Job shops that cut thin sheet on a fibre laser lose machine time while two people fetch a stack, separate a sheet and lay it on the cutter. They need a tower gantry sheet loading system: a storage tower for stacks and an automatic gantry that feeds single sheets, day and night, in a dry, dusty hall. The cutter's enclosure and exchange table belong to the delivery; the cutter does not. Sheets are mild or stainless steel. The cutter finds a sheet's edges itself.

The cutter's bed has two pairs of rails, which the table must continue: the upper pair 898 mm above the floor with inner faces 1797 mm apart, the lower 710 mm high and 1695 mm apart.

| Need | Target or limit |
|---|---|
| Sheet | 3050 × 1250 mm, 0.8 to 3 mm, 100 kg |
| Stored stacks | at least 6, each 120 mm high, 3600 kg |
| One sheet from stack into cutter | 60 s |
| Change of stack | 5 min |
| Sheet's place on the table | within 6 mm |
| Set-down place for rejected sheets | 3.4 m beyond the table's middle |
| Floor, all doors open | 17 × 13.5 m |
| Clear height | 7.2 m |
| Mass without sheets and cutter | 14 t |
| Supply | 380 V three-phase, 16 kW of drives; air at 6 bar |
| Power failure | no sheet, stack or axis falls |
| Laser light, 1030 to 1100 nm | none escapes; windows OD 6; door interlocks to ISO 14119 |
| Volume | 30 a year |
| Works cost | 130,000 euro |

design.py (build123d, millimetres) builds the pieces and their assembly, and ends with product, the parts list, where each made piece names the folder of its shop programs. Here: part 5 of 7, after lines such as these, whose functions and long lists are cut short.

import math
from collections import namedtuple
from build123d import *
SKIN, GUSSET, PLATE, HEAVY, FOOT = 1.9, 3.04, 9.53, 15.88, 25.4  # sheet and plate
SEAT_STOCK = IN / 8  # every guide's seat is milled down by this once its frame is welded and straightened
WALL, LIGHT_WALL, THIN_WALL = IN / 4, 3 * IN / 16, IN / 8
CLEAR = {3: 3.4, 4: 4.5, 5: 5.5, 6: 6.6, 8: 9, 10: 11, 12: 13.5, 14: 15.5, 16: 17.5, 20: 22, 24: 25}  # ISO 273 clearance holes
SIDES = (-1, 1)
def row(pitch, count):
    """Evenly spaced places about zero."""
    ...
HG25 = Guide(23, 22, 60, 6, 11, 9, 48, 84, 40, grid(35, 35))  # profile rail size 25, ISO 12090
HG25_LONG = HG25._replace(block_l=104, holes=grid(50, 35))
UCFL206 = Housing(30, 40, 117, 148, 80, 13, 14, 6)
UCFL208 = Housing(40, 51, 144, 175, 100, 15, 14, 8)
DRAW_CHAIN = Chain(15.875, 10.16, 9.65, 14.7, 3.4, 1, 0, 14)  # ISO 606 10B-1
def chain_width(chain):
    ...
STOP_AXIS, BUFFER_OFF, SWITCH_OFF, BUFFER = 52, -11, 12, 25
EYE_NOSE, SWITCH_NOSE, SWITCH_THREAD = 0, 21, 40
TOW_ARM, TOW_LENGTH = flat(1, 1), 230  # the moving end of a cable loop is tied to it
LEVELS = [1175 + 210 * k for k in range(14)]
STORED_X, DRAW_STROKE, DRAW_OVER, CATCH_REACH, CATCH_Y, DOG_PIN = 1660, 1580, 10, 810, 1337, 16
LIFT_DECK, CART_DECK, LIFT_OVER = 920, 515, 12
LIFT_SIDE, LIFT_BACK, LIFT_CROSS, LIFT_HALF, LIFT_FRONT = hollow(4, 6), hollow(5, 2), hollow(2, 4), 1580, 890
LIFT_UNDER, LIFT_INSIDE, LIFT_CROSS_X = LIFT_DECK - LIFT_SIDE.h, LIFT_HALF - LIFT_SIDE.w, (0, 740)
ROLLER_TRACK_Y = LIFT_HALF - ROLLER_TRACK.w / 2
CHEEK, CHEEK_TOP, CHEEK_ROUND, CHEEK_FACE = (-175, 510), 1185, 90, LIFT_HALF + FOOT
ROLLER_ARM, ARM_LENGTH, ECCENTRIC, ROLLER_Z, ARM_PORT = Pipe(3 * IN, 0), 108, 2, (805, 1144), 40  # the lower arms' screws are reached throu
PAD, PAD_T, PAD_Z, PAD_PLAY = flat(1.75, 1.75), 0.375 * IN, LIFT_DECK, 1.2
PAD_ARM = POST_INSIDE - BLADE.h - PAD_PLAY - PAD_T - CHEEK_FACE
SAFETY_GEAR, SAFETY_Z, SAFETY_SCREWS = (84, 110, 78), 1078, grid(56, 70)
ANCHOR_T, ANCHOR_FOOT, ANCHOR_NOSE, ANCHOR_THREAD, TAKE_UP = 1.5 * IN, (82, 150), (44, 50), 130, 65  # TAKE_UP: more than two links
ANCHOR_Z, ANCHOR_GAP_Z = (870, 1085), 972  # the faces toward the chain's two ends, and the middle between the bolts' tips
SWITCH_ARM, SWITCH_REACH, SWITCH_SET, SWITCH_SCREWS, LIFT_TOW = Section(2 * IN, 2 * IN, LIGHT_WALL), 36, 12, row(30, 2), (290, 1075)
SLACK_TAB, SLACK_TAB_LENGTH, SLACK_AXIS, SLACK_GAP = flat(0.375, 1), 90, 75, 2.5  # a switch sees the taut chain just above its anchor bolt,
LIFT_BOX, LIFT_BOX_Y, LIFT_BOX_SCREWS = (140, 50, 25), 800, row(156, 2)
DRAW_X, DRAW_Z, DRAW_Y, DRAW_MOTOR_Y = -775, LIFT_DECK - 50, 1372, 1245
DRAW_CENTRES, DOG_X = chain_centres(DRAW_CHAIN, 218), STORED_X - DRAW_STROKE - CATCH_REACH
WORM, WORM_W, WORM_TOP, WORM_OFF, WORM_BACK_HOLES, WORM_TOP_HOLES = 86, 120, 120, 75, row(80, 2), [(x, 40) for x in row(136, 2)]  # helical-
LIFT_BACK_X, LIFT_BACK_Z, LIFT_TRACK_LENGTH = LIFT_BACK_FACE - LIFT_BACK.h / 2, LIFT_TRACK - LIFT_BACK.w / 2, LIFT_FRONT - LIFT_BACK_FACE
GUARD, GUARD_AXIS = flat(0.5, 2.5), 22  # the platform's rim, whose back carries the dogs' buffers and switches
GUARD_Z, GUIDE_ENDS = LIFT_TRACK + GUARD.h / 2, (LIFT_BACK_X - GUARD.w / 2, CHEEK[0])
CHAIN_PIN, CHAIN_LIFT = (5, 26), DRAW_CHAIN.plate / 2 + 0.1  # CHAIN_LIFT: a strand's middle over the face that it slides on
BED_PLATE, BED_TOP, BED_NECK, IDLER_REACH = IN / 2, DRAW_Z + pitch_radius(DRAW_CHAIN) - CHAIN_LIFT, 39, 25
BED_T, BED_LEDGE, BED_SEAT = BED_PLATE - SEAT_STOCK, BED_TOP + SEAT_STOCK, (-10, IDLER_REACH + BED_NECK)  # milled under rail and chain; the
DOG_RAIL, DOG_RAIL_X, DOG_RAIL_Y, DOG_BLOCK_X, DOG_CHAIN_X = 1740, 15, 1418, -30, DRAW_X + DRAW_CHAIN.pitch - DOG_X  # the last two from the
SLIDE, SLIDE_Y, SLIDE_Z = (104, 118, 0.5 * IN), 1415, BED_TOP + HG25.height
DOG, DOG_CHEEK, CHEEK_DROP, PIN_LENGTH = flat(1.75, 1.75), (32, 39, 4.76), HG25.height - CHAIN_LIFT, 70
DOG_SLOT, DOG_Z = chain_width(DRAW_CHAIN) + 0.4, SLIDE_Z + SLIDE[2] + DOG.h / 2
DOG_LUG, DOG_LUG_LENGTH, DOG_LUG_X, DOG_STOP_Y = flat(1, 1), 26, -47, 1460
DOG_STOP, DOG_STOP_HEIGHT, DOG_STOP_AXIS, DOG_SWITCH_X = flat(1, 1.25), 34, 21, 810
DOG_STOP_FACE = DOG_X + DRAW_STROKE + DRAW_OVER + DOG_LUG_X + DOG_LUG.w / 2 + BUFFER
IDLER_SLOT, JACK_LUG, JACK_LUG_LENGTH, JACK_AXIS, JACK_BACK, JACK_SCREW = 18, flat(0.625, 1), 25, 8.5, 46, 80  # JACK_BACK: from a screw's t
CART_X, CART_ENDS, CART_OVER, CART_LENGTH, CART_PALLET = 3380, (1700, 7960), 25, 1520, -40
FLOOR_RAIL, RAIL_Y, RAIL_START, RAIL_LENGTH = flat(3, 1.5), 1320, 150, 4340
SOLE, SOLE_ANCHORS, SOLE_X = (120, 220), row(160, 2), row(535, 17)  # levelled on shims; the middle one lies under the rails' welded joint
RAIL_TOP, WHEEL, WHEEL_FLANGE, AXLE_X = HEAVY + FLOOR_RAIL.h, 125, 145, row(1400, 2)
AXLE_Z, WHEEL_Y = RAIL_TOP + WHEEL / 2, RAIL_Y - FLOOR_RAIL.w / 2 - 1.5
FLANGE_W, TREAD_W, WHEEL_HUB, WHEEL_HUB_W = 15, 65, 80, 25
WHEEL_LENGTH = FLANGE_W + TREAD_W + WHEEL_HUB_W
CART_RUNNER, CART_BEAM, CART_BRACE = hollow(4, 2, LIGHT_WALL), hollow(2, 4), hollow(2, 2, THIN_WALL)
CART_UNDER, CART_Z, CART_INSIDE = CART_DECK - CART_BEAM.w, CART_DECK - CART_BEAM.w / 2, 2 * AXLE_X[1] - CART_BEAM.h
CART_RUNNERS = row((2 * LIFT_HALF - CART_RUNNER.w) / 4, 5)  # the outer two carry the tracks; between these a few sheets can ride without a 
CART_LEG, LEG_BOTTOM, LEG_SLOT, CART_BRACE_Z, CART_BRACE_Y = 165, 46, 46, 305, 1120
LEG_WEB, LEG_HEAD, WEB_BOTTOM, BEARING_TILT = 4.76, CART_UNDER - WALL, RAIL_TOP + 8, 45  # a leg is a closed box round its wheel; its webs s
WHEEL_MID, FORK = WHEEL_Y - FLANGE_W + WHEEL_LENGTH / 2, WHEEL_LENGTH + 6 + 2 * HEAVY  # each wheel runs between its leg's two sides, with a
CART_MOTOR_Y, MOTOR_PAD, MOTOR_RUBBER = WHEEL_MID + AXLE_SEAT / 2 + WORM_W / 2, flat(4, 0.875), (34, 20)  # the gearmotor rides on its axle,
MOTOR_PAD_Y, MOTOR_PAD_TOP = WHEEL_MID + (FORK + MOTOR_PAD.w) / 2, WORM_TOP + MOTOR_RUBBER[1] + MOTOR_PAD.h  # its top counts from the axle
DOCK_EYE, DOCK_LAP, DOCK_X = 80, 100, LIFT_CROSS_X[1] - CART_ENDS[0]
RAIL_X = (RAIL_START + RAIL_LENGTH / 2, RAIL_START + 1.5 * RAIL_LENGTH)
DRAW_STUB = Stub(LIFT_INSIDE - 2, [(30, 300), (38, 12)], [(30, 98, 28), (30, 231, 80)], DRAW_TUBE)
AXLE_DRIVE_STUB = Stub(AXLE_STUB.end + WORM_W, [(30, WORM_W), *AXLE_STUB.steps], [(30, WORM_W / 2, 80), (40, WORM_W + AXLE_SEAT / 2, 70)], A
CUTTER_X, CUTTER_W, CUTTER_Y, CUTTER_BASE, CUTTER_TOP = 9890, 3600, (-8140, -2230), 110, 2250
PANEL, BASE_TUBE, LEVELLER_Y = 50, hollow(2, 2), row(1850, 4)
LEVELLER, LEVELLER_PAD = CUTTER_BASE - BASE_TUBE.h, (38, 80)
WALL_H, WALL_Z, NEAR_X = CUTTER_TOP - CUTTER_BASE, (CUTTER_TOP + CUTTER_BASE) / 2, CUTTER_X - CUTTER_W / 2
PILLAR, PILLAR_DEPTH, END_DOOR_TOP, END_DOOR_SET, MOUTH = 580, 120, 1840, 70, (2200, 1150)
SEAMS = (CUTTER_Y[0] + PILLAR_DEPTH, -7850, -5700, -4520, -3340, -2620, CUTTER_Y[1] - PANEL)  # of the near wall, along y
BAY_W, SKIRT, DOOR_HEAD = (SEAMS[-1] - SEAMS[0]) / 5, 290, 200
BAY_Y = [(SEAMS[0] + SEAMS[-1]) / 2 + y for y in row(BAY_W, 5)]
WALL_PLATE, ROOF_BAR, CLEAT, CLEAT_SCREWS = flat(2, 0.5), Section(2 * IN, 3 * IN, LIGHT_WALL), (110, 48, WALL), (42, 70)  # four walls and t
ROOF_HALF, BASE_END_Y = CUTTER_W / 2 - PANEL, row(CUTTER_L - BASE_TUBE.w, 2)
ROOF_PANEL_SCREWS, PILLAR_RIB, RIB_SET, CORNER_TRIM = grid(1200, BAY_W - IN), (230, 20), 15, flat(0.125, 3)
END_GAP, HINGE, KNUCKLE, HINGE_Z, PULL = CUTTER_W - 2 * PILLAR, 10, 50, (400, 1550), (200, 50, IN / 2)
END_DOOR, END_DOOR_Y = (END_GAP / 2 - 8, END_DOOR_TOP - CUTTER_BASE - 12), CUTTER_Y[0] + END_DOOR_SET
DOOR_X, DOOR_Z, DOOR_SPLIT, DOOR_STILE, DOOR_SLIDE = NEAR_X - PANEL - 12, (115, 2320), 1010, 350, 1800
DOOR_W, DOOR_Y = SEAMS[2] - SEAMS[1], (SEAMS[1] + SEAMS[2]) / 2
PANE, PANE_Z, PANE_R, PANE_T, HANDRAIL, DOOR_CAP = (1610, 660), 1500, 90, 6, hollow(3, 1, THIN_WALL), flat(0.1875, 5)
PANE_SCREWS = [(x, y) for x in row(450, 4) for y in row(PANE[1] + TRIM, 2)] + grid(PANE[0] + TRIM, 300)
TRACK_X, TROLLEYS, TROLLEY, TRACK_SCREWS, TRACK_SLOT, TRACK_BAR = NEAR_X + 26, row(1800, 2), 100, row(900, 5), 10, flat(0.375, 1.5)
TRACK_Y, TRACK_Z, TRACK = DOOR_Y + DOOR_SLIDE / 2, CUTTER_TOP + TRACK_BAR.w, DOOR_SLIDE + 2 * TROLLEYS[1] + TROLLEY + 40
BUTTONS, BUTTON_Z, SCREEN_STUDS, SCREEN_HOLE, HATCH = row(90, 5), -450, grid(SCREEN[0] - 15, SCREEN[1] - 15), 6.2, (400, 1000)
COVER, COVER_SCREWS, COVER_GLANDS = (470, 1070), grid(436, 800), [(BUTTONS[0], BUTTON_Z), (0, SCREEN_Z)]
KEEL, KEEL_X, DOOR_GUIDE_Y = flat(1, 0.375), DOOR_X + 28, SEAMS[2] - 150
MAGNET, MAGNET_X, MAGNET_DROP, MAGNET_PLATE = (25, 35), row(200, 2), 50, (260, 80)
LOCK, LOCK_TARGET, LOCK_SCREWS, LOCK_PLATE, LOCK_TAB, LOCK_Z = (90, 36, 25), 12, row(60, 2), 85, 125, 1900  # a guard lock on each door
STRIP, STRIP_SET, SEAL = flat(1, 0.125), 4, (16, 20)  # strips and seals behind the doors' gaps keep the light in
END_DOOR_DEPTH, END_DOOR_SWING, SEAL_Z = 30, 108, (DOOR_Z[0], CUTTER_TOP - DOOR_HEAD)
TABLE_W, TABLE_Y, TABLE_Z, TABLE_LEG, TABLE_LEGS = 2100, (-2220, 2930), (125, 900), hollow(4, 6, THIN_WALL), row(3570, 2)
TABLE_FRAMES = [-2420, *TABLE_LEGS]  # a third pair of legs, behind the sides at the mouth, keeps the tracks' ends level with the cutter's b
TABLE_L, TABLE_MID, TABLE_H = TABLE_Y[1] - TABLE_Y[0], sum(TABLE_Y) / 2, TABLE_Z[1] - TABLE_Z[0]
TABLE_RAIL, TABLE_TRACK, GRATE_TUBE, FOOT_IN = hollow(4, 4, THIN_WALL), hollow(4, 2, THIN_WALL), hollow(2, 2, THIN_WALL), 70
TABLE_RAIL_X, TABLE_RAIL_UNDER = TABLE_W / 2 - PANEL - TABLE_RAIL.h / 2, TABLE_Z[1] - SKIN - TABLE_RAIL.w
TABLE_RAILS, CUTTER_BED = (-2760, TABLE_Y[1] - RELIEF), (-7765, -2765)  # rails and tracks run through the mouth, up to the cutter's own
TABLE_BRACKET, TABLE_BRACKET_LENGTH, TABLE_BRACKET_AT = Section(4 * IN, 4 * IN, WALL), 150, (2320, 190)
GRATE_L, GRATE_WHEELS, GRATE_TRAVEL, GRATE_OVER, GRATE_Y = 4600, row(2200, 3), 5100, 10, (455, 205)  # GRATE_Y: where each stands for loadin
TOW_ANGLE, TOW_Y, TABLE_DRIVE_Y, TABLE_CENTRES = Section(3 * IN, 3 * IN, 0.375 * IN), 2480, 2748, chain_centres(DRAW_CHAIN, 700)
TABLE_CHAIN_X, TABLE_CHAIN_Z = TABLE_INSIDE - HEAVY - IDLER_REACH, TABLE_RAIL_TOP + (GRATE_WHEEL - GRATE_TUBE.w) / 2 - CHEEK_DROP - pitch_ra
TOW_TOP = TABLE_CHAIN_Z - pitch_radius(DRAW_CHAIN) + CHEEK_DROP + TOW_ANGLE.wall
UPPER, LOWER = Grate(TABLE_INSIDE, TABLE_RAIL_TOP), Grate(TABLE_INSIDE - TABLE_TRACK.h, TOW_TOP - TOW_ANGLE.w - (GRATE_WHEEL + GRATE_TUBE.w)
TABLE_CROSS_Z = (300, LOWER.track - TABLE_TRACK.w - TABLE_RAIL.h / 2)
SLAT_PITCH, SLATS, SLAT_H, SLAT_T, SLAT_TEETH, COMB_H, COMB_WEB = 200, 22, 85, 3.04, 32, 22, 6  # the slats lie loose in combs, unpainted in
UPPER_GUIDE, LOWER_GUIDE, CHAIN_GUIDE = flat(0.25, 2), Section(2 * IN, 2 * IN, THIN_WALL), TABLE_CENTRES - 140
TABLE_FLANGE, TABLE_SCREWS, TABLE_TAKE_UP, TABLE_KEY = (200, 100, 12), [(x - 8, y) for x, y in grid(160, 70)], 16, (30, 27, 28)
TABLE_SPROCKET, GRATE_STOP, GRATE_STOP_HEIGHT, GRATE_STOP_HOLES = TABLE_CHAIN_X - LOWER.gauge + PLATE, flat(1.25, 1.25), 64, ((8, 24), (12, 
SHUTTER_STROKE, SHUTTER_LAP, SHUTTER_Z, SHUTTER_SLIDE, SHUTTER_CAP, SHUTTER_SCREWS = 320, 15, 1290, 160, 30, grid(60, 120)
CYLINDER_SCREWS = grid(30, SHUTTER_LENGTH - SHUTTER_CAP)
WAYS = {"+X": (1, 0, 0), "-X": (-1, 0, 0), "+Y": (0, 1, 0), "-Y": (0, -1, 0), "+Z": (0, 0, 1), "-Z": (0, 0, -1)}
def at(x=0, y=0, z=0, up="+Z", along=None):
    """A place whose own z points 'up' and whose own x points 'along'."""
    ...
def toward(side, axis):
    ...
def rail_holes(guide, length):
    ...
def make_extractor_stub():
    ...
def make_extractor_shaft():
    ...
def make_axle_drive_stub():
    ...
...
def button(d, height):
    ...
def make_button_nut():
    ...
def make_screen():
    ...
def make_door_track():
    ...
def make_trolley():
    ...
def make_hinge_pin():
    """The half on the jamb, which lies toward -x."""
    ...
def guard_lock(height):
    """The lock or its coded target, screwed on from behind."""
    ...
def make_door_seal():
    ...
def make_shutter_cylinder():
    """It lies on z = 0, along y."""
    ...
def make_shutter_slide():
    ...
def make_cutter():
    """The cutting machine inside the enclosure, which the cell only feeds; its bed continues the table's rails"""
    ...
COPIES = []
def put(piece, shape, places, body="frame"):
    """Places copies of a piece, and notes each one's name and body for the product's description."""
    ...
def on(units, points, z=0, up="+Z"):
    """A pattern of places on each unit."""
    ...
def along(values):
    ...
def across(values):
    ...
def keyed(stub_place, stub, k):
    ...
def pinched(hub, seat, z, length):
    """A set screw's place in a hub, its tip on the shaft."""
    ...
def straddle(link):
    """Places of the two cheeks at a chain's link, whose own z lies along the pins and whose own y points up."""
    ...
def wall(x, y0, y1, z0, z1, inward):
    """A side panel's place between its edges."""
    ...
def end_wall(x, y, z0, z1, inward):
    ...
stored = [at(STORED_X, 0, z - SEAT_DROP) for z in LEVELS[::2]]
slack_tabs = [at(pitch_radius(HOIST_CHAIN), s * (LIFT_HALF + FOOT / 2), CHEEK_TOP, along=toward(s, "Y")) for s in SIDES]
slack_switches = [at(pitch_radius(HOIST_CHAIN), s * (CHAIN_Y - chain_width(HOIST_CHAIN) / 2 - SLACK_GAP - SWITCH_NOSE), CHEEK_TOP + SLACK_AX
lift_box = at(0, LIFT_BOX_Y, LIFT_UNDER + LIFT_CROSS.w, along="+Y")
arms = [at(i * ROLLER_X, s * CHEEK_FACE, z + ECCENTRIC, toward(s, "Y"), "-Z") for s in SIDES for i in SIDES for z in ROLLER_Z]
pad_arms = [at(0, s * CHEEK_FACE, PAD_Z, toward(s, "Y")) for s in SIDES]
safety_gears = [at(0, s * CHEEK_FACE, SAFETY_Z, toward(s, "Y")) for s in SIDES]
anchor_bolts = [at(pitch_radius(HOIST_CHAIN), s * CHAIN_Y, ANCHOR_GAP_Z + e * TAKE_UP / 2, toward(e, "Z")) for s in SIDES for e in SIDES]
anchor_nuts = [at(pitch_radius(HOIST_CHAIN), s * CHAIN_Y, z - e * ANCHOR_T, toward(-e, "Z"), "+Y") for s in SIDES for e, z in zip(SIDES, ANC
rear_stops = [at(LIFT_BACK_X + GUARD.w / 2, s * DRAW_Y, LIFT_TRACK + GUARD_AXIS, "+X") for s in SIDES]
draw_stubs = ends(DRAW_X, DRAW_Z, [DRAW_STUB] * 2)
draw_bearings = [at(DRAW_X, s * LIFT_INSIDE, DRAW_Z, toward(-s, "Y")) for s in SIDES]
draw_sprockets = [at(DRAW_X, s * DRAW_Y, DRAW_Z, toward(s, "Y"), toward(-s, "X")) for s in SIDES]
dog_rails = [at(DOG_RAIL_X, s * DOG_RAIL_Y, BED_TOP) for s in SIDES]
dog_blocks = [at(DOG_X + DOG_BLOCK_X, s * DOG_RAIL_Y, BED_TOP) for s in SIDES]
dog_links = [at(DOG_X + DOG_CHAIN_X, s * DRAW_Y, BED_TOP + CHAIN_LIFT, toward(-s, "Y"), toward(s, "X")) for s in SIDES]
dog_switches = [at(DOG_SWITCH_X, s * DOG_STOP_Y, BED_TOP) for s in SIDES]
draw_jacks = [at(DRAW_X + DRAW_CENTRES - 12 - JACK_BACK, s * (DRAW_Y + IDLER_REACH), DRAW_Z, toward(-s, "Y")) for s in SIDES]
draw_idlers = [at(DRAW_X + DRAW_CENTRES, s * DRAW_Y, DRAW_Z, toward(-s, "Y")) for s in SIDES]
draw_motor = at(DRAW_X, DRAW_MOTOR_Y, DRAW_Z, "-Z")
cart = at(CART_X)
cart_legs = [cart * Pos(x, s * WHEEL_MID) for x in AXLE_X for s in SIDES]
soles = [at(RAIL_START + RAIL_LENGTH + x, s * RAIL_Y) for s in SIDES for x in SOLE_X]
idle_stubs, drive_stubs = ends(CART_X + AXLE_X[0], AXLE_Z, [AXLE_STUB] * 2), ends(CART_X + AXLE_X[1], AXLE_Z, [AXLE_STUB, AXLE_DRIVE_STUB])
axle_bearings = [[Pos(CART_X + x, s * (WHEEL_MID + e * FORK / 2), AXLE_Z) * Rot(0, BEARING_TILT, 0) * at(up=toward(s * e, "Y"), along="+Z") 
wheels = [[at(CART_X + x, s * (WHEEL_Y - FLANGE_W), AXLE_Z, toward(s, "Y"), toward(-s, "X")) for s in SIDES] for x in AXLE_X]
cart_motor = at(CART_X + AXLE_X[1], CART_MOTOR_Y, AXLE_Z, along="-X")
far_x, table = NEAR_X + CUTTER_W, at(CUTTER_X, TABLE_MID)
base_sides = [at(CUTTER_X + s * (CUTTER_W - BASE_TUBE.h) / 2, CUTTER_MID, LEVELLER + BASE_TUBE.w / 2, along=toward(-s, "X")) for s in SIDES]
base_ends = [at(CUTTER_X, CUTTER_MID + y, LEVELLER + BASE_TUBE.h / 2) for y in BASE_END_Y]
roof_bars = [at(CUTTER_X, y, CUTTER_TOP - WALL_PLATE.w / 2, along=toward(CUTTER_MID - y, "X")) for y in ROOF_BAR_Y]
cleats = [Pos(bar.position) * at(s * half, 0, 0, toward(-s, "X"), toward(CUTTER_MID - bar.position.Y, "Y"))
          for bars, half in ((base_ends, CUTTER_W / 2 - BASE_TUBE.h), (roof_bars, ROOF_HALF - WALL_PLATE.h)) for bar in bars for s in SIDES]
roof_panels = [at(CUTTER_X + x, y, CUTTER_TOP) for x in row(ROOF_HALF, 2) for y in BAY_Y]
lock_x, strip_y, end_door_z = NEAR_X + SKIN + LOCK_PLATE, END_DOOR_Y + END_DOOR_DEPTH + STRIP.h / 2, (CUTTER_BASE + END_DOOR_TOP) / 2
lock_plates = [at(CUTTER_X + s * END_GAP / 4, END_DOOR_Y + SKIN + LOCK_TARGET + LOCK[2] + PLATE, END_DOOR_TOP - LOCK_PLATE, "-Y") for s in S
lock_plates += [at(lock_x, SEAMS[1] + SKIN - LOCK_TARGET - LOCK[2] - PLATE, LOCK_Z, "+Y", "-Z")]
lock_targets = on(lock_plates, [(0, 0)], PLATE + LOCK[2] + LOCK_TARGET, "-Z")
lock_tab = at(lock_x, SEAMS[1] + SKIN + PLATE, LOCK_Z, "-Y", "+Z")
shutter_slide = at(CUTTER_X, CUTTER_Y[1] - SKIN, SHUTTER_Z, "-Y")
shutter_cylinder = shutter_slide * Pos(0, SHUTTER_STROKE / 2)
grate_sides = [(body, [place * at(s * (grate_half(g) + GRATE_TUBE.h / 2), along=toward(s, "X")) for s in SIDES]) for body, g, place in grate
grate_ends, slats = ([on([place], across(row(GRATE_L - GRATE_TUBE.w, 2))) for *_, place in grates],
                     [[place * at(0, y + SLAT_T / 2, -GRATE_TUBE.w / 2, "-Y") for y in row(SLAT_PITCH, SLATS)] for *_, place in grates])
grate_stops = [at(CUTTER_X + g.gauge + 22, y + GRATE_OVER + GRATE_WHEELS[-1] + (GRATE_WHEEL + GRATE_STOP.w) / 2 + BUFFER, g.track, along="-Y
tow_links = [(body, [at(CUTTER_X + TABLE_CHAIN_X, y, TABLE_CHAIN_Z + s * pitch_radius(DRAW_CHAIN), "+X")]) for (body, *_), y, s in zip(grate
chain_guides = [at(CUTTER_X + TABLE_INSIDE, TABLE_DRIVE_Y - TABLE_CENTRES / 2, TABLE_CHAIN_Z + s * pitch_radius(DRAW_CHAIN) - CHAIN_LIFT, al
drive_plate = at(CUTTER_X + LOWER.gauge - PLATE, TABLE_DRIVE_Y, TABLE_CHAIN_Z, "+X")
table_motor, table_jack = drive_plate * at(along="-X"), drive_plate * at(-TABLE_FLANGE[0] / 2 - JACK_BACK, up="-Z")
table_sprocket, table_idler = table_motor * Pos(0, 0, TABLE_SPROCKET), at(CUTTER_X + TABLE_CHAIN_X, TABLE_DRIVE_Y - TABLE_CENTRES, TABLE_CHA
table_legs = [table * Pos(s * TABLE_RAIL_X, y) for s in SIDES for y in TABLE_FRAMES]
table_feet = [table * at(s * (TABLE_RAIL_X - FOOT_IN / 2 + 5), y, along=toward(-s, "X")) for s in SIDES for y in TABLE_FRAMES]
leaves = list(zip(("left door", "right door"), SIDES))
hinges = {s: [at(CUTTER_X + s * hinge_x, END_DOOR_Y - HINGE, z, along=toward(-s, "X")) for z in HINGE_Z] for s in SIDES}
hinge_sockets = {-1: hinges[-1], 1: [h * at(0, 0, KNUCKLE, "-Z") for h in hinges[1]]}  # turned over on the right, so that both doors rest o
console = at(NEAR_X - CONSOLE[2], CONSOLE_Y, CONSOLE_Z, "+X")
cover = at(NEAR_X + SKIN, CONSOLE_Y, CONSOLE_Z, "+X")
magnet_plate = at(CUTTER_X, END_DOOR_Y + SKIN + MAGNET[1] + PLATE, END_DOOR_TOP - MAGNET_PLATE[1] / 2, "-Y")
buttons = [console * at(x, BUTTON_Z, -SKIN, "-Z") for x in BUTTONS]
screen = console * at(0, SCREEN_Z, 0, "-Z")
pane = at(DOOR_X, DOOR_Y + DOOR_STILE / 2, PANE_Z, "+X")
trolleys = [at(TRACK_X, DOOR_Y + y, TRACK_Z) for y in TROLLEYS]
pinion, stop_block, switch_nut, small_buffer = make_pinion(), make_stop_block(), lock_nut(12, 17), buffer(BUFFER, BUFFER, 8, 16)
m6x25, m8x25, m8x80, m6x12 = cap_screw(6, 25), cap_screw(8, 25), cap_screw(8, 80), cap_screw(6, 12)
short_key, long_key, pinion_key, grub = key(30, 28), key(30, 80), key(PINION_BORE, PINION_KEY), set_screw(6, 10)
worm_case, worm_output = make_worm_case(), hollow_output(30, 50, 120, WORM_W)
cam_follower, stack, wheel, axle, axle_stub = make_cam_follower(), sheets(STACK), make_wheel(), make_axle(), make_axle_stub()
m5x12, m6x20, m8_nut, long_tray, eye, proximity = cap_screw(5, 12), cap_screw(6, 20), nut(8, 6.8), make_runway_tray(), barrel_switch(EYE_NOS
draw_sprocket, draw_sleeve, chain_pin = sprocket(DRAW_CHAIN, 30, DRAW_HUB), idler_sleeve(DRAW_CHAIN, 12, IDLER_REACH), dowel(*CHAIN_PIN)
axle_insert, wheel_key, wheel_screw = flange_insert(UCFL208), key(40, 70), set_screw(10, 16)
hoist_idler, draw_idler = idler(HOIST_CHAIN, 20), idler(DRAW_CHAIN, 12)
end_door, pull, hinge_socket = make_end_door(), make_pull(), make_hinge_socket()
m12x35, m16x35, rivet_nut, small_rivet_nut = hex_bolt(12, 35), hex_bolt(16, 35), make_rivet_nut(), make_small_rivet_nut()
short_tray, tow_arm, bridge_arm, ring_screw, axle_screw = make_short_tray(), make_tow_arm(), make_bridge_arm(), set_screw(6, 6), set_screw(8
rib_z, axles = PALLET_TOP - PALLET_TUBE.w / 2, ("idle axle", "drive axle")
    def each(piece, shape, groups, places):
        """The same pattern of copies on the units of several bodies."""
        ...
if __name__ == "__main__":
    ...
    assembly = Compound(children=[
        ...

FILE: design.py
        *put("Lift track", make_lift_track(), [at(LIFT_FRONT - LIFT_TRACK_LENGTH / 2, s * ROLLER_TRACK_Y, LIFT_DECK) for s in SIDES], "lift"),  # Lift track
        *put("Lift box", eared_box(LIFT_BOX, LIFT_BOX_SCREWS), [lift_box], "lift"),  # Lift box
        *put("Unit screw", m5x12, on([lift_box], along(LIFT_BOX_SCREWS), 4), "lift"),  # Unit screw
        *put("Lift cheek", make_lift_cheek(), [at(0, y, LIFT_UNDER, "-Y") for y in (-LIFT_HALF, CHEEK_FACE)], "lift"),  # Lift cheek
        *put("Slack tab", make_slack_tab(), slack_tabs, "lift"),  # Slack tab
        *put("Lift switch", proximity, slack_switches, "lift"),  # Lift switch
        *put("Lift switch nut", switch_nut, on(slack_tabs, [(-SLACK_TAB.w / 2, 0)], SLACK_AXIS, "-X"), "lift"),  # Lift switch nut
        *put("Roller arm", make_roller_arm(), arms, "lift"),  # Roller arm
        *put("Arm bolt", cap_screw(24, 55), on(arms, [(0, 0)], -FOOT, "-Z"), "lift"),  # Arm bolt
        *put("Cam follower", cam_follower, on(arms, [(ECCENTRIC, 0)], ARM_LENGTH), "lift"),  # Cam follower
        *put("Safety gear", make_safety_gear(), safety_gears, "lift"),  # Safety gear
        *put("Safety screw", cap_screw(12, 45), on(safety_gears, SAFETY_SCREWS, -FOOT, "-Z"), "lift"),  # Safety screw
        *put("Pad arm", make_pad_arm(), pad_arms, "lift"),  # Pad arm
        *put("Guide pad", make_guide_pad(), on(pad_arms, [(0, 0)], PAD_ARM), "lift"),  # Guide pad
        *put("Pad screw", sunk_screw(6, 20), on(pad_arms, [(0, 0)], PAD_ARM + PAD_T - 1), "lift"),  # Pad screw
        *put("Chain anchor", make_chain_anchor(), [at(0, s * CHEEK_FACE, z - (e + s) * ANCHOR_T / 2, toward(s, "Z")) for s in SIDES for e, z in zip(SIDES, ANCHOR_Z)], "lift"),  # Chain anchor
        *put("Anchor bolt", make_anchor_bolt(), anchor_bolts, "lift"),  # Anchor bolt
        *put("Anchor nut", nut(20, 18), anchor_nuts, "lift"),  # Anchor nut
        *put("Anchor lock nut", nut(20, 10), on(anchor_nuts, [(0, 0)], -ANCHOR_T, "-Z"), "lift"),  # Anchor lock nut
        *put("Near dog bed", make_near_dog_bed(), [at(0, -DRAW_Y, BED_TOP - BED_T)], "lift"),  # Near dog bed
        *put("Dog bed", make_dog_bed(), [at(0, DRAW_Y, BED_TOP - BED_T)], "lift"),  # Dog bed
        *put("Idler bracket", make_idler_bracket(), [at(DRAW_X + DRAW_CENTRES, s * (DRAW_Y + IDLER_REACH) + HEAVY * (s > 0), DRAW_Z, "-Y") for s in SIDES], "lift"),  # Idler bracket
        *each("Jack lug", make_jack_lug(), jacks := (("lift", draw_jacks), ("frame", [table_jack])), [at()]),  # Jack lug
        *each("Jack screw", hex_bolt(8, JACK_SCREW), jacks, [at(JACK_BACK - JACK_SCREW, 0, JACK_AXIS, "-X")]),  # Jack screw
        *each("Jack nut", m8_nut, jacks, [at(-JACK_LUG.w / 2, 0, JACK_AXIS, "-X")]),  # Jack nut
        *put("Dog rail", guide_rail(HG25, DOG_RAIL), dog_rails, "lift"),  # Dog rail
        *put("Dog screw", m6x20, on(dog_rails, along(rail_holes(HG25, DOG_RAIL)), HG25.h - HG25.sink), "lift"),  # Dog screw
        *put("Dog stop", make_dog_stop(), [at(DOG_STOP_FACE + DOG_STOP.w / 2, s * DOG_STOP_Y, BED_LEDGE) for s in SIDES], "lift"),  # Dog stop
        *put("End buffer", small_buffer, [at(DOG_STOP_FACE, s * DOG_STOP_Y, BED_LEDGE + DOG_STOP_AXIS, "-X") for s in SIDES], "lift"),  # End buffer
        *put("Dog switch", proximity, on(dog_switches, [(0, 0)], SWITCH_SET - SWITCH_NOSE), "lift"),  # Dog switch
        *put("End switch nut", switch_nut, on(dog_switches, [(0, 0)], SEAT_STOCK), "lift"),  # End switch nut
        *put("Tow arm", tow_arm, [at(LIFT_TOW[0], CHEEK_FACE + TOW_LENGTH, LIFT_TOW[1], "-Y")], "lift"),  # Tow arm
        *put("Arm screw", m8x40, [at(LIFT_TOW[0], LIFT_HALF, LIFT_TOW[1], "-Y")], "lift"),  # Arm screw
        *put("Back guard", make_back_guard(), [at(LIFT_BACK_X, 0, GUARD_Z, along="+Y")], "lift"),  # Back guard
        *put("Side guide", make_side_guide(), [at(sum(GUIDE_ENDS) / 2, s * (LIFT_HALF + GUARD.w / 2), GUARD_Z) for s in SIDES], "lift"),  # Side guide
        *put("Buffer", small_buffer, on(rear_stops, [(BUFFER_OFF, 0)]), "lift"),  # Buffer
        *put("Overtravel switch", eye, on(rear_stops, [(SWITCH_OFF, 0)]), "lift"),  # Overtravel switch
        *put("Switch nut", switch_nut, on(rear_stops, [(SWITCH_OFF, 0)], -GUARD.w, "-Z"), "lift"),  # Switch nut
        *put("Extractor gearmotor", worm_case, [draw_motor], "lift"),  # Extractor gearmotor
        *put("Extractor screw", cap_screw(10, 20), [at(DRAW_X - WORM - LIFT_BACK.wall, DRAW_MOTOR_Y + y, DRAW_Z, "-X") for y in WORM_BACK_HOLES], "lift"),  # Extractor screw
        *put("Extractor bearing", flange_unit(UCFL206), draw_bearings, "lift"),  # Extractor bearing
        *put("Bearing bolt", m14x35, on(draw_bearings, along(row(UCFL206.span, 2)), UCFL206.base), "lift"),  # Bearing bolt
        *put("Nut plate", make_nut_plate(), on(draw_bearings, [(0, 0)], -WALL, "-Z"), "lift"),  # Nut plate
        *put("Extractor output", worm_output, [at(DRAW_X, DRAW_MOTOR_Y, DRAW_Z, "-Y")], "extractor shaft"),  # Extractor output
        *put("Extractor insert", flange_insert(UCFL206), draw_bearings, "extractor shaft"),  # Extractor insert
        *put("Ring screw", ring_screw, [b * flange_grub(UCFL206) * Pos(0, 0, 6) for b in draw_bearings], "extractor shaft"),  # Ring screw
        *put("Extractor shaft", make_extractor_shaft(), [at(DRAW_X, 0, DRAW_Z)], "extractor shaft"),  # Extractor shaft
        *put("Extractor stub", make_extractor_stub(), draw_stubs, "extractor shaft"),  # Extractor stub
        *put("Drive key", long_key, [keyed(draw_stubs[1], DRAW_STUB, 1)], "extractor shaft"),  # Drive key
        *put("Sprocket key", short_key, [keyed(s, DRAW_STUB, 0) for s in draw_stubs], "extractor shaft"),  # Sprocket key
        *put("Extractor sprocket", draw_sprocket, draw_sprockets, "extractor shaft"),  # Extractor sprocket
        *put("Set screw", grub, [pinched(h, 30, (chain_width(DRAW_CHAIN) + DRAW_HUB[1]) / 2, 10) for h in draw_sprockets], "extractor shaft"),  # Set screw
        *put("Extractor idler sleeve", draw_sleeve, draw_idlers, "lift"),  # Extractor idler sleeve
        *put("Extractor idler bolt", hex_bolt(12, 70), on(draw_idlers, [(0, 0)], chain_width(DRAW_CHAIN) / 2 + 3), "lift"),  # Extractor idler bolt
        *put("Idler washer", ring(*WASHERS[12]), idler_backs := on(draw_idlers, [(0, 0)], -IDLER_REACH - HEAVY, "-Z"), "lift"),  # Idler washer
        *put("Stud nut", m12_nut := nut(12, 10.8), on(idler_backs, [(0, 0)], WASHERS[12][2]), "lift"),  # Stud nut
        *each("Extractor idler", draw_idler, zip(("near extractor idler", "far extractor idler"), ([p] for p in draw_idlers)), [at()]),  # Extractor idler
        *put("Extractor chain", roller_chain(DRAW_CHAIN, DRAW_CENTRES, [-1], CHAIN_PIN[0] + 0.15), [at(DRAW_X, s * DRAW_Y, DRAW_Z, "+Y") for s in SIDES], "lift"),  # Extractor chain
        *put("Dog block", guide_block(HG25_LONG), dog_blocks, "pallet"),  # Dog block
        *put("Dog slide", make_dog_slide(), [at(DOG_X + DOG_BLOCK_X, s * SLIDE_Y, SLIDE_Z, along=toward(s, "X")) for s in SIDES], "pallet"),  # Dog slide
        *put("Dog screw", m6x20, on(dog_blocks, HG25_LONG.holes, HG25.height + SLIDE[2]), "pallet"),  # Dog screw
        *put("Dog lug", make_dog_lug(), [at(DOG_X + DOG_LUG_X, s * DOG_STOP_Y, SLIDE_Z - DOG_LUG_LENGTH / 2) for s in SIDES], "pallet"),  # Dog lug
        *put("Dog", make_dog(), [at(DOG_X, s * DRAW_Y, DOG_Z) for s in SIDES], "pallet"),  # Dog
        *put("Dog cheek", make_dog_cheek(), [place for link in dog_links for place in straddle(link)], "pallet"),  # Dog cheek
        *put("Chain pin", chain_pin, on(dog_links, along(row(DRAW_CHAIN.pitch, 2)), -CHAIN_PIN[1] / 2), "pallet"),  # Chain pin
        *put("Dog pin", dowel(DOG_PIN, PIN_LENGTH), [at(DOG_X, s * (DRAW_Y + DOG.w / 2), DOG_Z, toward(-s, "Y")) for s in SIDES], "pallet"),  # Dog pin

        *put("Sole plate", make_sole_plate(), soles),  # Sole plate
        *put("Rail anchor", anchor(16, HEAVY), on(soles, across(SOLE_ANCHORS), HEAVY)),  # Rail anchor
        *put("Tower rail", make_tower_rail(), [at(RAIL_X[0], s * RAIL_Y, RAIL_TOP - FLOOR_RAIL.h / 2) for s in SIDES]),  # Tower rail
        *put("Gantry rail", make_gantry_rail(), [at(RAIL_X[1], s * RAIL_Y, RAIL_TOP - FLOOR_RAIL.h / 2) for s in SIDES]),  # Gantry rail
        *put("Cart beam", make_cart_beam(), on([cart], along(AXLE_X), CART_Z), "cart"),  # Cart beam
        *put("Beam plug", tube_plug(*CART_BEAM), [cart * at(x, s * LIFT_HALF, CART_Z, toward(s, "Y"), "+Z") for x in AXLE_X for s in SIDES], "cart"),  # Beam plug
        *put("Cart runner", make_cart_runner(), on([cart], across(CART_RUNNERS), CART_Z), "cart"),  # Cart runner
        *put("Cart track", make_cart_track(), on([cart], across(row(2 * ROLLER_TRACK_Y, 2)), CART_DECK), "cart"),  # Cart track
        *put("Cart leg", make_cart_leg(), on(cart_legs, across((HEAVY - FORK / 2, FORK / 2)), AXLE_Z, "-Y"), "cart"),  # Cart leg
        *put("Leg web", make_leg_web(), [leg * at(e * CART_LEG / 2, 0, (LEG_HEAD + WEB_BOTTOM) / 2, toward(-e, "X")) for leg in cart_legs for e in SIDES], "cart"),  # Leg web
        *put("Leg head", make_leg_head(), on(cart_legs, [(0, 0)], LEG_HEAD), "cart"),  # Leg head
        *put("Cart brace", make_cart_brace(), on([cart], along(AXLE_X), CART_BRACE_Z), "cart"),  # Cart brace
        *put("Cart strut", make_cart_strut(), on([cart], across(row(2 * CART_BRACE_Y, 2)), CART_BRACE_Z), "cart"),  # Cart strut
        *put("Dock eye", make_dock_eye(), [cart * Pos(DOCK_X, s * CART_BRACE_Y, CART_BRACE_Z - CART_BRACE.w / 2 - HEAVY) for s in SIDES], "cart"),  # Dock eye
        *put("Motor pad", make_motor_pad(), [cart * Pos(AXLE_X[1], MOTOR_PAD_Y, AXLE_Z + MOTOR_PAD_TOP - MOTOR_PAD.h / 2)], "cart"),  # Motor pad
        *put("Cart gearmotor", worm_case, [cart_motor], "cart"),  # Cart gearmotor
        *put("Motor rubber", ring(CLEAR[10], *MOTOR_RUBBER), on([cart_motor], WORM_TOP_HOLES, WORM_TOP) + (motor_holes := on([cart_motor], WORM_TOP_HOLES, MOTOR_PAD_TOP)), "cart"),  # Motor rubber
        *put("Rubber washer", ring(10.5, 30, 2.5), on(motor_holes, [(0, 0)], MOTOR_RUBBER[1]), "cart"),  # Rubber washer
        *put("Gearmotor screw", cap_screw(10, 80), on(motor_holes, [(0, 0)], MOTOR_RUBBER[1] + 2.5), "cart"),  # Gearmotor screw
        *put("Axle bearing", flange_unit(UCFL208), sum(axle_bearings, []), "cart"),  # Axle bearing
        *put("Axle bearing bolt", hex_bolt(14, 30), on(sum(axle_bearings, []), along(row(UCFL208.span, 2)), UCFL208.base), "cart"),  # Axle bearing bolt
        *each("Axle insert", axle_insert, zip(axles, axle_bearings), [at()]),  # Axle insert
        *each("Axle ring screw", axle_screw, zip(axles, axle_bearings), [flange_grub(UCFL208) * Pos(0, 0, 8)]),  # Axle ring screw
        *each("Axle", axle, zip(axles, ([at(CART_X + x, 0, AXLE_Z)] for x in AXLE_X)), [at()]),  # Axle
        *each("Axle stub", axle_stub, zip(axles, (idle_stubs, drive_stubs[:1])), [at()]),  # Axle stub
        *put("Axle drive stub", make_axle_drive_stub(), drive_stubs[1:], "drive axle"),  # Axle drive stub
        *put("Cart output", worm_output, [at(CART_X + AXLE_X[1], CART_MOTOR_Y, AXLE_Z, "-Y")], "drive axle"),  # Cart output
        *put("Drive key", long_key, [keyed(drive_stubs[1], AXLE_DRIVE_STUB, 0)], "drive axle"),  # Drive key
        *each("Wheel", wheel, zip(axles, wheels), [at()]),  # Wheel
        *each("Wheel key", wheel_key, zip(axles, wheels), [at(0, 0, WHEEL_LENGTH / 2)]),  # Wheel key
        *each("Hub screw", wheel_screw, zip(axles, wheels), [pinched(at(), 40, WHEEL_LENGTH - WHEEL_HUB_W / 2, 16)]),  # Hub screw

        *put("Cutter", make_cutter(), [at(CUTTER_X, sum(CUTTER_BED) / 2)]),  # Cutter
        *put("Base side", make_base_side(), base_sides),  # Base side
        *put("Base end", make_base_end(), base_ends),  # Base end
        *put("Wall plate", make_wall_plate(), [at(CUTTER_X + s * (ROOF_HALF - WALL_PLATE.h / 2), BAY_Y[2], CUTTER_TOP - WALL_PLATE.w / 2, along=toward(-s, "X")) for s in SIDES]),  # Wall plate
        *put("Cleat", make_cleat(), cleats),  # Cleat
        *put("Cleat screw", m8x16 := cap_screw(8, 16), on(cleats, along(CLEAT_SCREWS), CLEAT[2])),  # Cleat screw
        *put("Leveller", make_leveller(), on(base_sides, across(LEVELLER_Y), -LEVELLER - BASE_TUBE.w / 2) + on(table_feet, [(FOOT_IN / 2 + 5, 0)])),  # Leveller
        *put("Leveller pad", make_leveller_pad(), on(base_sides, across(LEVELLER_Y), -BASE_TUBE.w / 2, "-Z")),  # Leveller pad
        *put("Leveller nut", nut(16, 8), on(base_sides, across(LEVELLER_Y), -BASE_TUBE.w / 2 - HEAVY, "-Z") + on(table_feet, [(FOOT_IN / 2 + 5, 0)], LEVELLER, "-Z")),  # Leveller nut
        *put("Magnet plate", make_magnet_plate(), [magnet_plate]),  # Magnet plate
        *put("Door magnet", buffer(*MAGNET, 6, 9), on([magnet_plate], [(x, MAGNET_PLATE[1] / 2 - MAGNET_DROP) for x in MAGNET_X], PLATE)),  # Door magnet
        *put("Pillar", make_pillar(), [end_wall(CUTTER_X + s * (CUTTER_W - PILLAR) / 2, CUTTER_Y[0], CUTTER_BASE, CUTTER_TOP, "+Y") for s in SIDES]),  # Pillar
        *put("Pillar rib", make_pillar_rib(), [end_wall(CUTTER_X + s * ((END_GAP + PILLAR_RIB[0]) / 2 + RIB_SET), CUTTER_Y[0] - PILLAR_RIB[1], CUTTER_BASE, CUTTER_TOP, "+Y") for s in SIDES]),  # Pillar rib
        *put("Corner trim", make_corner_trim(), [at(CUTTER_X + s * (CUTTER_W + CORNER_TRIM.w) / 2, SEAMS[0] - CORNER_TRIM.h / 6, WALL_Z) for s in SIDES]),  # Corner trim
        *each("Jamb strip", make_jamb_strip(), (("frame", [at(x, 1) for x in row(END_GAP - STRIP.w, 2)]), ("left door", [at()])), [at(CUTTER_X, strip_y, end_door_z - STRIP.w / 2)]),  # Jamb strip
        *put("Head strip", make_head_strip(), [at(CUTTER_X, strip_y + 1, END_DOOR_TOP - STRIP.w / 2, "+X", "+Z")]),  # Head strip
        *put("Seal strip", make_seal_strip(), [at(NEAR_X + STRIP_SET + STRIP.h / 2, SEAMS[2] - STRIP.w / 2, sum(SEAL_Z) / 2, along="+Y")]),  # Seal strip

        *put("Door seal", make_door_seal(), [at(NEAR_X, SEAMS[1] - SEAL[1] / 2), at(NEAR_X + STRIP_SET, SEAMS[2] - STRIP.w / 2)]),  # Door seal
        *put("Lock plate", make_lock_plate(), lock_plates),  # Lock plate
        *put("Lock tab", make_lock_tab(), [lock_tab], "door"),  # Lock tab
        *put("Guard lock", guard_lock(LOCK[2]), on(lock_plates, [(0, 0)], PLATE)),  # Guard lock
        *each("Lock target", guard_lock(LOCK_TARGET), targets := list(zip(("left door", "right door", "door"), ([p] for p in lock_targets))), [at()]),  # Lock target
        *put("Lock screw", m5x20 := cap_screw(5, 20), on(lock_plates, along(LOCK_SCREWS), 0, "-Z")),  # Lock screw
        *put("Lock screw", m5x20, on([lock_tab], along(LOCK_SCREWS), 0, "-Z"), "door"),  # Lock screw
        *each("Target screw", button_screw(5, 10), targets[:2], on([at()], along(LOCK_SCREWS), -SKIN, "-Z")),  # Target screw
        *put("Header", make_header(), [end_wall(CUTTER_X, CUTTER_Y[0], END_DOOR_TOP, CUTTER_TOP, "+Y")]),  # Header
        *put("Mouth panel", make_mouth_panel(), [end_wall(CUTTER_X + s * (CUTTER_W + MOUTH[0]) / 4, CUTTER_Y[1], CUTTER_BASE, CUTTER_TOP, "-Y") for s in SIDES]),  # Mouth panel
        *put("Lintel", make_lintel(), [end_wall(CUTTER_X, CUTTER_Y[1], MOUTH[1], CUTTER_TOP, "-Y")]),  # Lintel
        *put("Mouth plate", make_mouth_plate(), [at(CUTTER_X, SEAMS[-1], 0, "-Y")]),  # Mouth plate
        *put("Shutter cylinder", make_shutter_cylinder(), [shutter_cylinder]),  # Shutter cylinder
        *put("Shutter screw", m6x12, on([shutter_cylinder], CYLINDER_SCREWS, -SKIN, "-Z")),  # Shutter screw
        *put("Shutter slide", make_shutter_slide(), [shutter_slide], "shutter"),  # Shutter slide
        *put("Shutter", make_shutter(), [shutter_slide * Pos(0, -SHUTTER_Z, PANEL + 1)], "shutter"),  # Shutter
        *put("Shutter screw", m6x12, on([shutter_slide], SHUTTER_SCREWS, PANEL + 1 + GUSSET), "shutter"),  # Shutter screw
        *put("Jamb panel", make_jamb_panel(), [wall(NEAR_X, *SEAMS[0:2], CUTTER_BASE, CUTTER_TOP, "+X")]),  # Jamb panel
        *put("Door head", make_door_head(), [wall(NEAR_X, *SEAMS[1:3], CUTTER_TOP - DOOR_HEAD, CUTTER_TOP, "+X")]),  # Door head
        *put("Skirt", make_skirt(), [wall(NEAR_X, SEAMS[2], SEAMS[4], CUTTER_BASE, CUTTER_BASE + SKIRT, "+X")]),  # Skirt
        *put("Side panel", make_side_panel(), [wall(NEAR_X, *SEAMS[k:k + 2], CUTTER_BASE + SKIRT, CUTTER_TOP, "+X") for k in (2, 3)]),  # Side panel
        *put("Console panel", make_console_panel(), [wall(NEAR_X, *SEAMS[4:6], CUTTER_BASE, CUTTER_TOP, "+X")]),  # Console panel
        *put("Corner panel", make_corner_panel(), [wall(NEAR_X, *SEAMS[5:7], CUTTER_BASE, CUTTER_TOP, "+X")]),  # Corner panel
        *put("Rear panel", make_rear_panel(), [wall(far_x, y, y, CUTTER_BASE, CUTTER_TOP, "-X") for y in BAY_Y]),  # Rear panel
        *put("Roof panel", make_roof_panel(), roof_panels),  # Roof panel
        *put("Roof panel screw", m5x12, on(roof_panels, ROOF_PANEL_SCREWS, SKIN)),  # Roof panel screw
        *put("Roof bar", make_roof_bar(), [bar * at(0, -ROOF_BAR.w / 2, WALL_PLATE.w / 2, "-Z", "-X") for bar in roof_bars]),  # Roof bar
        *put("Console", make_console(), [console]),  # Console
        *put("Button plate", make_button_plate(), [console * at(0, BUTTON_Z, 0, "-Z")]),  # Button plate
        *put("Hatch cover", make_hatch_cover(), [cover]),  # Hatch cover
        *put("Rivet nut", small_rivet_nut, on([cover], COVER_SCREWS)),  # Rivet nut
        *put("Cover screw", cap_screw(5, 16), on([cover], COVER_SCREWS, SKIN)),  # Cover screw
        *put("Gland", make_gland(), on([cover], COVER_GLANDS, SKIN)),  # Gland
        *put("Gland nut", lock_nut(16, 20), on([cover], COVER_GLANDS, 0, "-Z")),  # Gland nut
        *put("Screen", make_screen(), [screen]),  # Screen
        *put("Screen nut", nut(5, 4.7), on([screen], SCREEN_STUDS, -SKIN, "-Z")),  # Screen nut
        *put("Push button", button(24, 12), buttons[1:]),  # Push button
        *put("Button nut", make_button_nut(), on(buttons, [(0, 0)], -2 * SKIN, "-Z")),  # Button nut
        *put("Track bar", make_track_bar(), [at(TRACK_X, TRACK_Y, TRACK_Z - TRACK_BAR.w / 2)]),  # Track bar
        *put("Door track", make_door_track(), [at(TRACK_X, TRACK_Y, TRACK_Z)]),  # Door track
        *put("Track screw", m6x20, on([at(TRACK_X, TRACK_Y, TRACK_Z)], across(TRACK_SCREWS), 12)),  # Track screw
        *put("Trolley", make_trolley(), trolleys, "door"),  # Trolley
        *put("Trolley screw", m8x16, on(trolleys, across(row(60, 2)), DOOR_Z[1] + DOOR_CAP.w - TRACK_Z), "door"),  # Trolley screw
        *put("Door upper", make_door_upper(), [wall(DOOR_X, SEAMS[1] + DOOR_STILE, SEAMS[2], DOOR_SPLIT, DOOR_Z[1], "+X")], "door"),  # Door upper
        *put("Door lower", make_door_lower(), [wall(DOOR_X, SEAMS[1] + DOOR_STILE, SEAMS[2], DOOR_Z[0], DOOR_SPLIT, "+X")], "door"),  # Door lower
        *put("Door stile", make_door_stile(), [wall(DOOR_X, SEAMS[1], SEAMS[1] + DOOR_STILE, *DOOR_Z, "+X")], "door"),  # Door stile
        *put("Door keel", make_door_keel(), [at(KEEL_X, DOOR_Y, DOOR_Z[0] - KEEL.w / 2)], "door"),  # Door keel
        *put("Door guide", make_door_guide(), [at(KEEL_X, DOOR_GUIDE_Y, DOOR_Z[0] - KEEL.w, "-Y")]),  # Door guide
        *put("Door cap", make_door_cap(), [at(DOOR_X + 4 + DOOR_CAP.h / 2, DOOR_Y, DOOR_Z[1] + DOOR_CAP.w / 2)], "door"),  # Door cap
        *put("Handrail plug", tube_plug(*HANDRAIL), [at(DOOR_X - HANDRAIL.h / 2, DOOR_Y + s * DOOR_W / 2, DOOR_SPLIT, toward(s, "Y"), "+Z") for s in SIDES], "door"),  # Handrail plug
        *put("Handrail", make_handrail(), [at(DOOR_X - HANDRAIL.h / 2, DOOR_Y, DOOR_SPLIT)], "door"),  # Handrail
        *put("Pane", make_pane(), [pane * Pos(0, 0, SKIN)], "door"),  # Pane
        *put("Pane trim", make_pane_trim(), [pane * Pos(0, 0, z) for z in (-SKIN, SKIN + PANE_T)], "door"),  # Pane trim
        *put("Pane screw", button_screw(5, 20), on([pane], PANE_SCREWS, -SKIN, "-Z"), "door"),  # Pane screw
        *put("Pane nut", nut(5, 4.7), on([pane], PANE_SCREWS, 2 * SKIN + PANE_T), "door"),  # Pane nut
        *put("Hinge pin", make_hinge_pin(), hinges[-1] + hinges[1]),  # Hinge pin
        *each("Hinge socket", hinge_socket, [(leaf, hinge_sockets[s]) for leaf, s in leaves], [at()]),  # Hinge socket
        *each("End door", end_door, [(leaf, [end_wall(CUTTER_X + s * END_GAP / 4, END_DOOR_Y, CUTTER_BASE, END_DOOR_TOP, "+Y")]) for leaf, s in leaves], [at()]),  # End door
        *each("Pull", pull, [(leaf, [at(CUTTER_X + s * 70, END_DOOR_Y, 1000, "-Y", "+Z")]) for leaf, s in leaves], [at()]),  # Pull
        *put("Table foot", make_table_foot(), on(table_feet, [(0, 0)], LEVELLER)),  # Table foot
        *put("Table leg", make_table_leg(), on(table_legs, [(0, 0)], (TABLE_RAIL_UNDER + LEVELLER + HEAVY) / 2)),  # Table leg
        *put("Table cross", make_table_cross(), [table * Pos(0, y, z) for y in TABLE_FRAMES for z in TABLE_CROSS_Z]),  # Table cross
        *put("Table rail", make_table_rail(), [at(CUTTER_X + s * TABLE_RAIL_X, sum(TABLE_RAILS) / 2, TABLE_RAIL_UNDER + TABLE_RAIL.w / 2) for s in SIDES]),  # Table rail
        *put("Table track", make_table_track(), [at(CUTTER_X + s * (LOWER.gauge + TABLE_TRACK.h / 2), sum(TABLE_RAILS) / 2, LOWER.track - TABLE_TRACK.w / 2) for s in SIDES]),  # Table track
        *put("Table side", make_table_side(), [table * at(s * TABLE_W / 2, e * (TABLE_L / 2 - PANEL) / 2, sum(TABLE_Z) / 2, toward(-s, "X"), toward(e, "Y")) for s in SIDES for e in SIDES]),  # Table side
        *put("Table end", make_table_end(), [end_wall(CUTTER_X, TABLE_Y[1], *TABLE_Z, "-Y")]),  # Table end
        *put("Table bracket", make_table_bracket(), [at(CUTTER_X - TABLE_W / 2, *TABLE_BRACKET_AT, along="-X")]),  # Table bracket
        *put("Lower chain guide", make_lower_chain_guide(), [chain_guides[0] * Pos(0, 0, -LOWER_GUIDE.wall)]),  # Lower chain guide
        *put("Upper chain guide", make_upper_chain_guide(), [chain_guides[1] * Pos(UPPER_GUIDE.h / 2, 0, -UPPER_GUIDE.w / 2)]),  # Upper chain guide
        *put("Grate stop", make_grate_stop(), grate_stops),  # Grate stop
        *put("End buffer", small_buffer, on(grate_stops, [(GRATE_STOP.w / 2, 0)], GRATE_STOP_HOLES[0][1], "+X")),  # End buffer
        *put("Grate switch", eye, on(grate_stops, [(GRATE_STOP.w / 2, 0)], GRATE_STOP_HOLES[1][1], "+X")),  # Grate switch
        *put("End switch nut", switch_nut, on(grate_stops, [(-GRATE_STOP.w / 2, 0)], GRATE_STOP_HOLES[1][1], "-X")),  # End switch nut
        *put("Drive plate", make_drive_plate(), [drive_plate]),  # Drive plate
        *put("Table gearmotor", make_table_case(), [table_motor]),  # Table gearmotor
        *put("Table motor screw", cap_screw(8, 20), on([table_motor], TABLE_SCREWS, -TABLE_FLANGE[2], "-Z")),  # Table motor screw
        *put("Table output", make_table_output(), [table_motor], "table shaft"),  # Table output
        *put("Table sprocket", draw_sprocket, [table_sprocket], "table shaft"),  # Table sprocket
        *put("Sprocket key", short_key, [table_motor * Pos(0, 0, TABLE_KEY[1])], "table shaft"),  # Sprocket key
        *put("Set screw", grub, [pinched(table_sprocket, TABLE_KEY[0], (chain_width(DRAW_CHAIN) + DRAW_HUB[1]) / 2, 10)], "table shaft"),  # Set screw
        *put("Table idler pad", make_table_idler_pad(), on([table_idler], [(0, 0)], -IDLER_REACH, "-Z")),  # Table idler pad
        *put("Table idler sleeve", draw_sleeve, [table_idler]),  # Table idler sleeve
        *put("Table idler bolt", hex_bolt(12, 50), [table_idler * Pos(0, 0, chain_width(DRAW_CHAIN) / 2 + 3)]),  # Table idler bolt
        *put("Table idler", draw_idler, [table_idler], "table idler"),  # Table idler
        *put("Table chain", roller_chain(DRAW_CHAIN, TABLE_CENTRES, SIDES, CHAIN_PIN[0] + 0.15), [table_idler]),  # Table chain
        *each("Grate side", make_grate_side(), grate_sides, [at()]),  # Grate side
        *each("Grate sleeve", make_grate_sleeve(), grate_sides, [at(0, y, 0, "+X") for y in GRATE_WHEELS]),  # Grate sleeve
        *put("Grate end", make_grate_end(), grate_ends[0], "upper grate"),  # Grate end
        *put("Lower grate end", make_lower_grate_end(), grate_ends[1], "lower grate"),  # Lower grate end
        *each("Grate cap", make_grate_cap(), grate_sides, [at(0, s * GRATE_L / 2, 0, toward(s, "Y")) for s in SIDES]),  # Grate cap
        *each("Slat holder", make_slat_holder(), grate_sides, [at(-GUSSET / 2, y, GRATE_TUBE.w / 2, "+X") for y in row(SLAT_PITCH * SLATS / 2, 2)]),  # Slat holder
        *each("Grate wheel", make_grate_wheel(), grate_sides, [at(GRATE_TUBE.h / 2, y, 0, "+X") for y in GRATE_WHEELS]),  # Grate wheel
        *each("Stud nut", m12_nut, grate_sides, [at(-GRATE_TUBE.h / 2, y, 0, "-X") for y in GRATE_WHEELS]),  # Stud nut
        *put("Tow angle", make_tow_angle(), [at(CUTTER_X + TABLE_CHAIN_X + 18 - TOW_ANGLE.h, TOW_Y - GRATE_TRAVEL, TOW_TOP, "-Z")], "lower grate"),  # Tow angle
        *each("Tow cheek", make_tow_cheek(), tow_links, straddle(at())),  # Tow cheek
        *each("Chain pin", chain_pin, tow_links, on([at()], along(row(DRAW_CHAIN.pitch, 2)), -CHAIN_PIN[1] / 2)),  # Chain pin
        *put("Slat", make_slat(), slats[0], "upper grate"),  # Slat
        *put("Lower slat", make_lower_slat(), slats[1], "lower grate"),  # Lower slat
    ])

    # ================================================================ product
    def named(*pieces, body=None):
        return [c.name for piece in pieces for c in COPIES if c.piece == piece and body in (None, c.body)]

    def share(piece, k, of):
        """The k-th of so many equal shares of a piece's copies."""
        names = named(piece)
        return names[k * len(names) // of:(k + 1) * len(names) // of]

    COPY, OWN_BOX = {c.name: c for c in COPIES}, {piece: shape.bounding_box() for piece, shape in {c.piece: c.shape for c in COPIES}.items()}

    def extent(name):
        box, place = OWN_BOX[COPY[name].piece], Plane(COPY[name].place)
        corners = [tuple(place.from_local_coords((x, y, z))) for x in (box.min.X, box.max.X) for y in (box.min.Y, box.max.Y) for z in (box.min.Z, box.max.Z)]
        return [(min(v), max(v)) for v in zip(*corners)]

    EXTENT = {name: extent(name) for name in COPY}

    def meeting(kind, *pairs):
        """A join between all copies of each pair of pieces that meet within one body."""
        return [[a, b, kind] for one, other in pairs for a in named(one) for b in named(other)
                if (one != other or a < b) and COPY[a].body == COPY[b].body and all(p[0] - 0.5 < q[1] and q[0] - 0.5 < p[1] for p, q in zip(EXTENT[a], EXTENT[b]))]

    def spot(place, x=0, y=0, z=0):
        return [round(v, 3) for v in (place * Pos(x, y, z)).position]

    def own(name, axis="+Z"):
        """A copy's own axis in the product's frame."""
        return [round(v, 6) for v in Plane(COPY[name].place).from_local_coords(WAYS[axis]) - COPY[name].place.position]

    def bring(names, way="+Z", travel=300):
        """One step for each copy."""
        return [{"put": [name], "from": list(WAYS[way]), "travel": travel} for name in names]

    def unit(names, way="+Z", travel=300):
        """One step for copies that come together."""
        return [{"put": names, "from": list(WAYS[way]), "travel": travel}]

    def insert(names, travel=100, axis="+Z"):
        """Copies that go in along an axis of their own: one step for each direction."""
        ways = {}
        for name in names:
            ways.setdefault(tuple(own(name, axis)), []).append(name)
        return [{"put": batch, "from": list(way), "travel": travel} for way, batch in ways.items()]

    def singly(names, travel):
        """The same, one step for each copy."""
        return [step for name in names for step in insert([name], travel)]

    def led(names, *moves):
        """A step of several straight moves, from the place outward; each is a direction and a distance."""
        return [{"put": names, "path": [[far * v for v in WAYS[way]] for way, far in moves]}]

    def aside(group, steps):
        """A group that is built on the bench."""
        return [{"group": group, "steps": [{"put": steps[0]["put"]}, *steps[1:]]}]

    def built(group, steps, way="+Z", travel=500):
        return aside(group, steps) + unit(["@" + group], way, travel)

    def rail_screws(screws, blocks, push):
        """The screws of a rail: those under its blocks go in with the blocks pushed aside."""
        covered = [s for s in screws if any(sum(p[0] < q[1] and q[0] < p[1] for p, q, d in zip(EXTENT[s], EXTENT[b], own(s)) if not d) == 2 for b in blocks)]
        return insert([s for s in screws if s not in covered], 40) + [{**step, "aside": {b: push for b in blocks}} for step in insert(covered, 40)]

    def pallet(k):
        part = lambda piece: share(piece, k, len(stored) + 1)
        frame = bring(part("Pallet end")[:1]) + bring(part("Pallet rib") + part("Pallet side"), "+Z", 100) + bring(part("Pallet end")[1:], "+Y", 100) + bring(part("Catch"), "-X", 100)
        return aside(f"pallet {k + 1}", frame + insert(part("Sheet pin") + part("Sheet stop"), 150) + insert(part("Pallet roller"), 60) + insert(part("Roller nut"), 40))

    def end_frame(k):
        part = lambda piece: share(piece, k, 2)
        inward, outward = toward(1 - 2 * k, "Y"), toward(2 * k - 1, "Y")
        return built(f"end frame {k + 1}", bring(part("Rack post")[:1]) + bring(part("Sill") + part("Mid rail") + part("Top rail") + part("Rack post")[1:] + part("Rack leg"), inward, 150)
                     + bring(part("Leg cap") + part("Lifting lug"), "+Z", 150) + bring(part("Leg foot"), "-Z", 50)
                     + bring(named(("Near runner", "Runner")[k]), inward, 100) + bring(named("Pallet stop", body="frame")[k * len(LEVELS):][:len(LEVELS)], inward, 100)
                     + bring(part("Lower slotted panel") + part("Upper slotted panel"), outward, 150) + insert(share("Panel screw", k, 4) + share("Panel screw", k + 2, 4), 30), outward, 600)
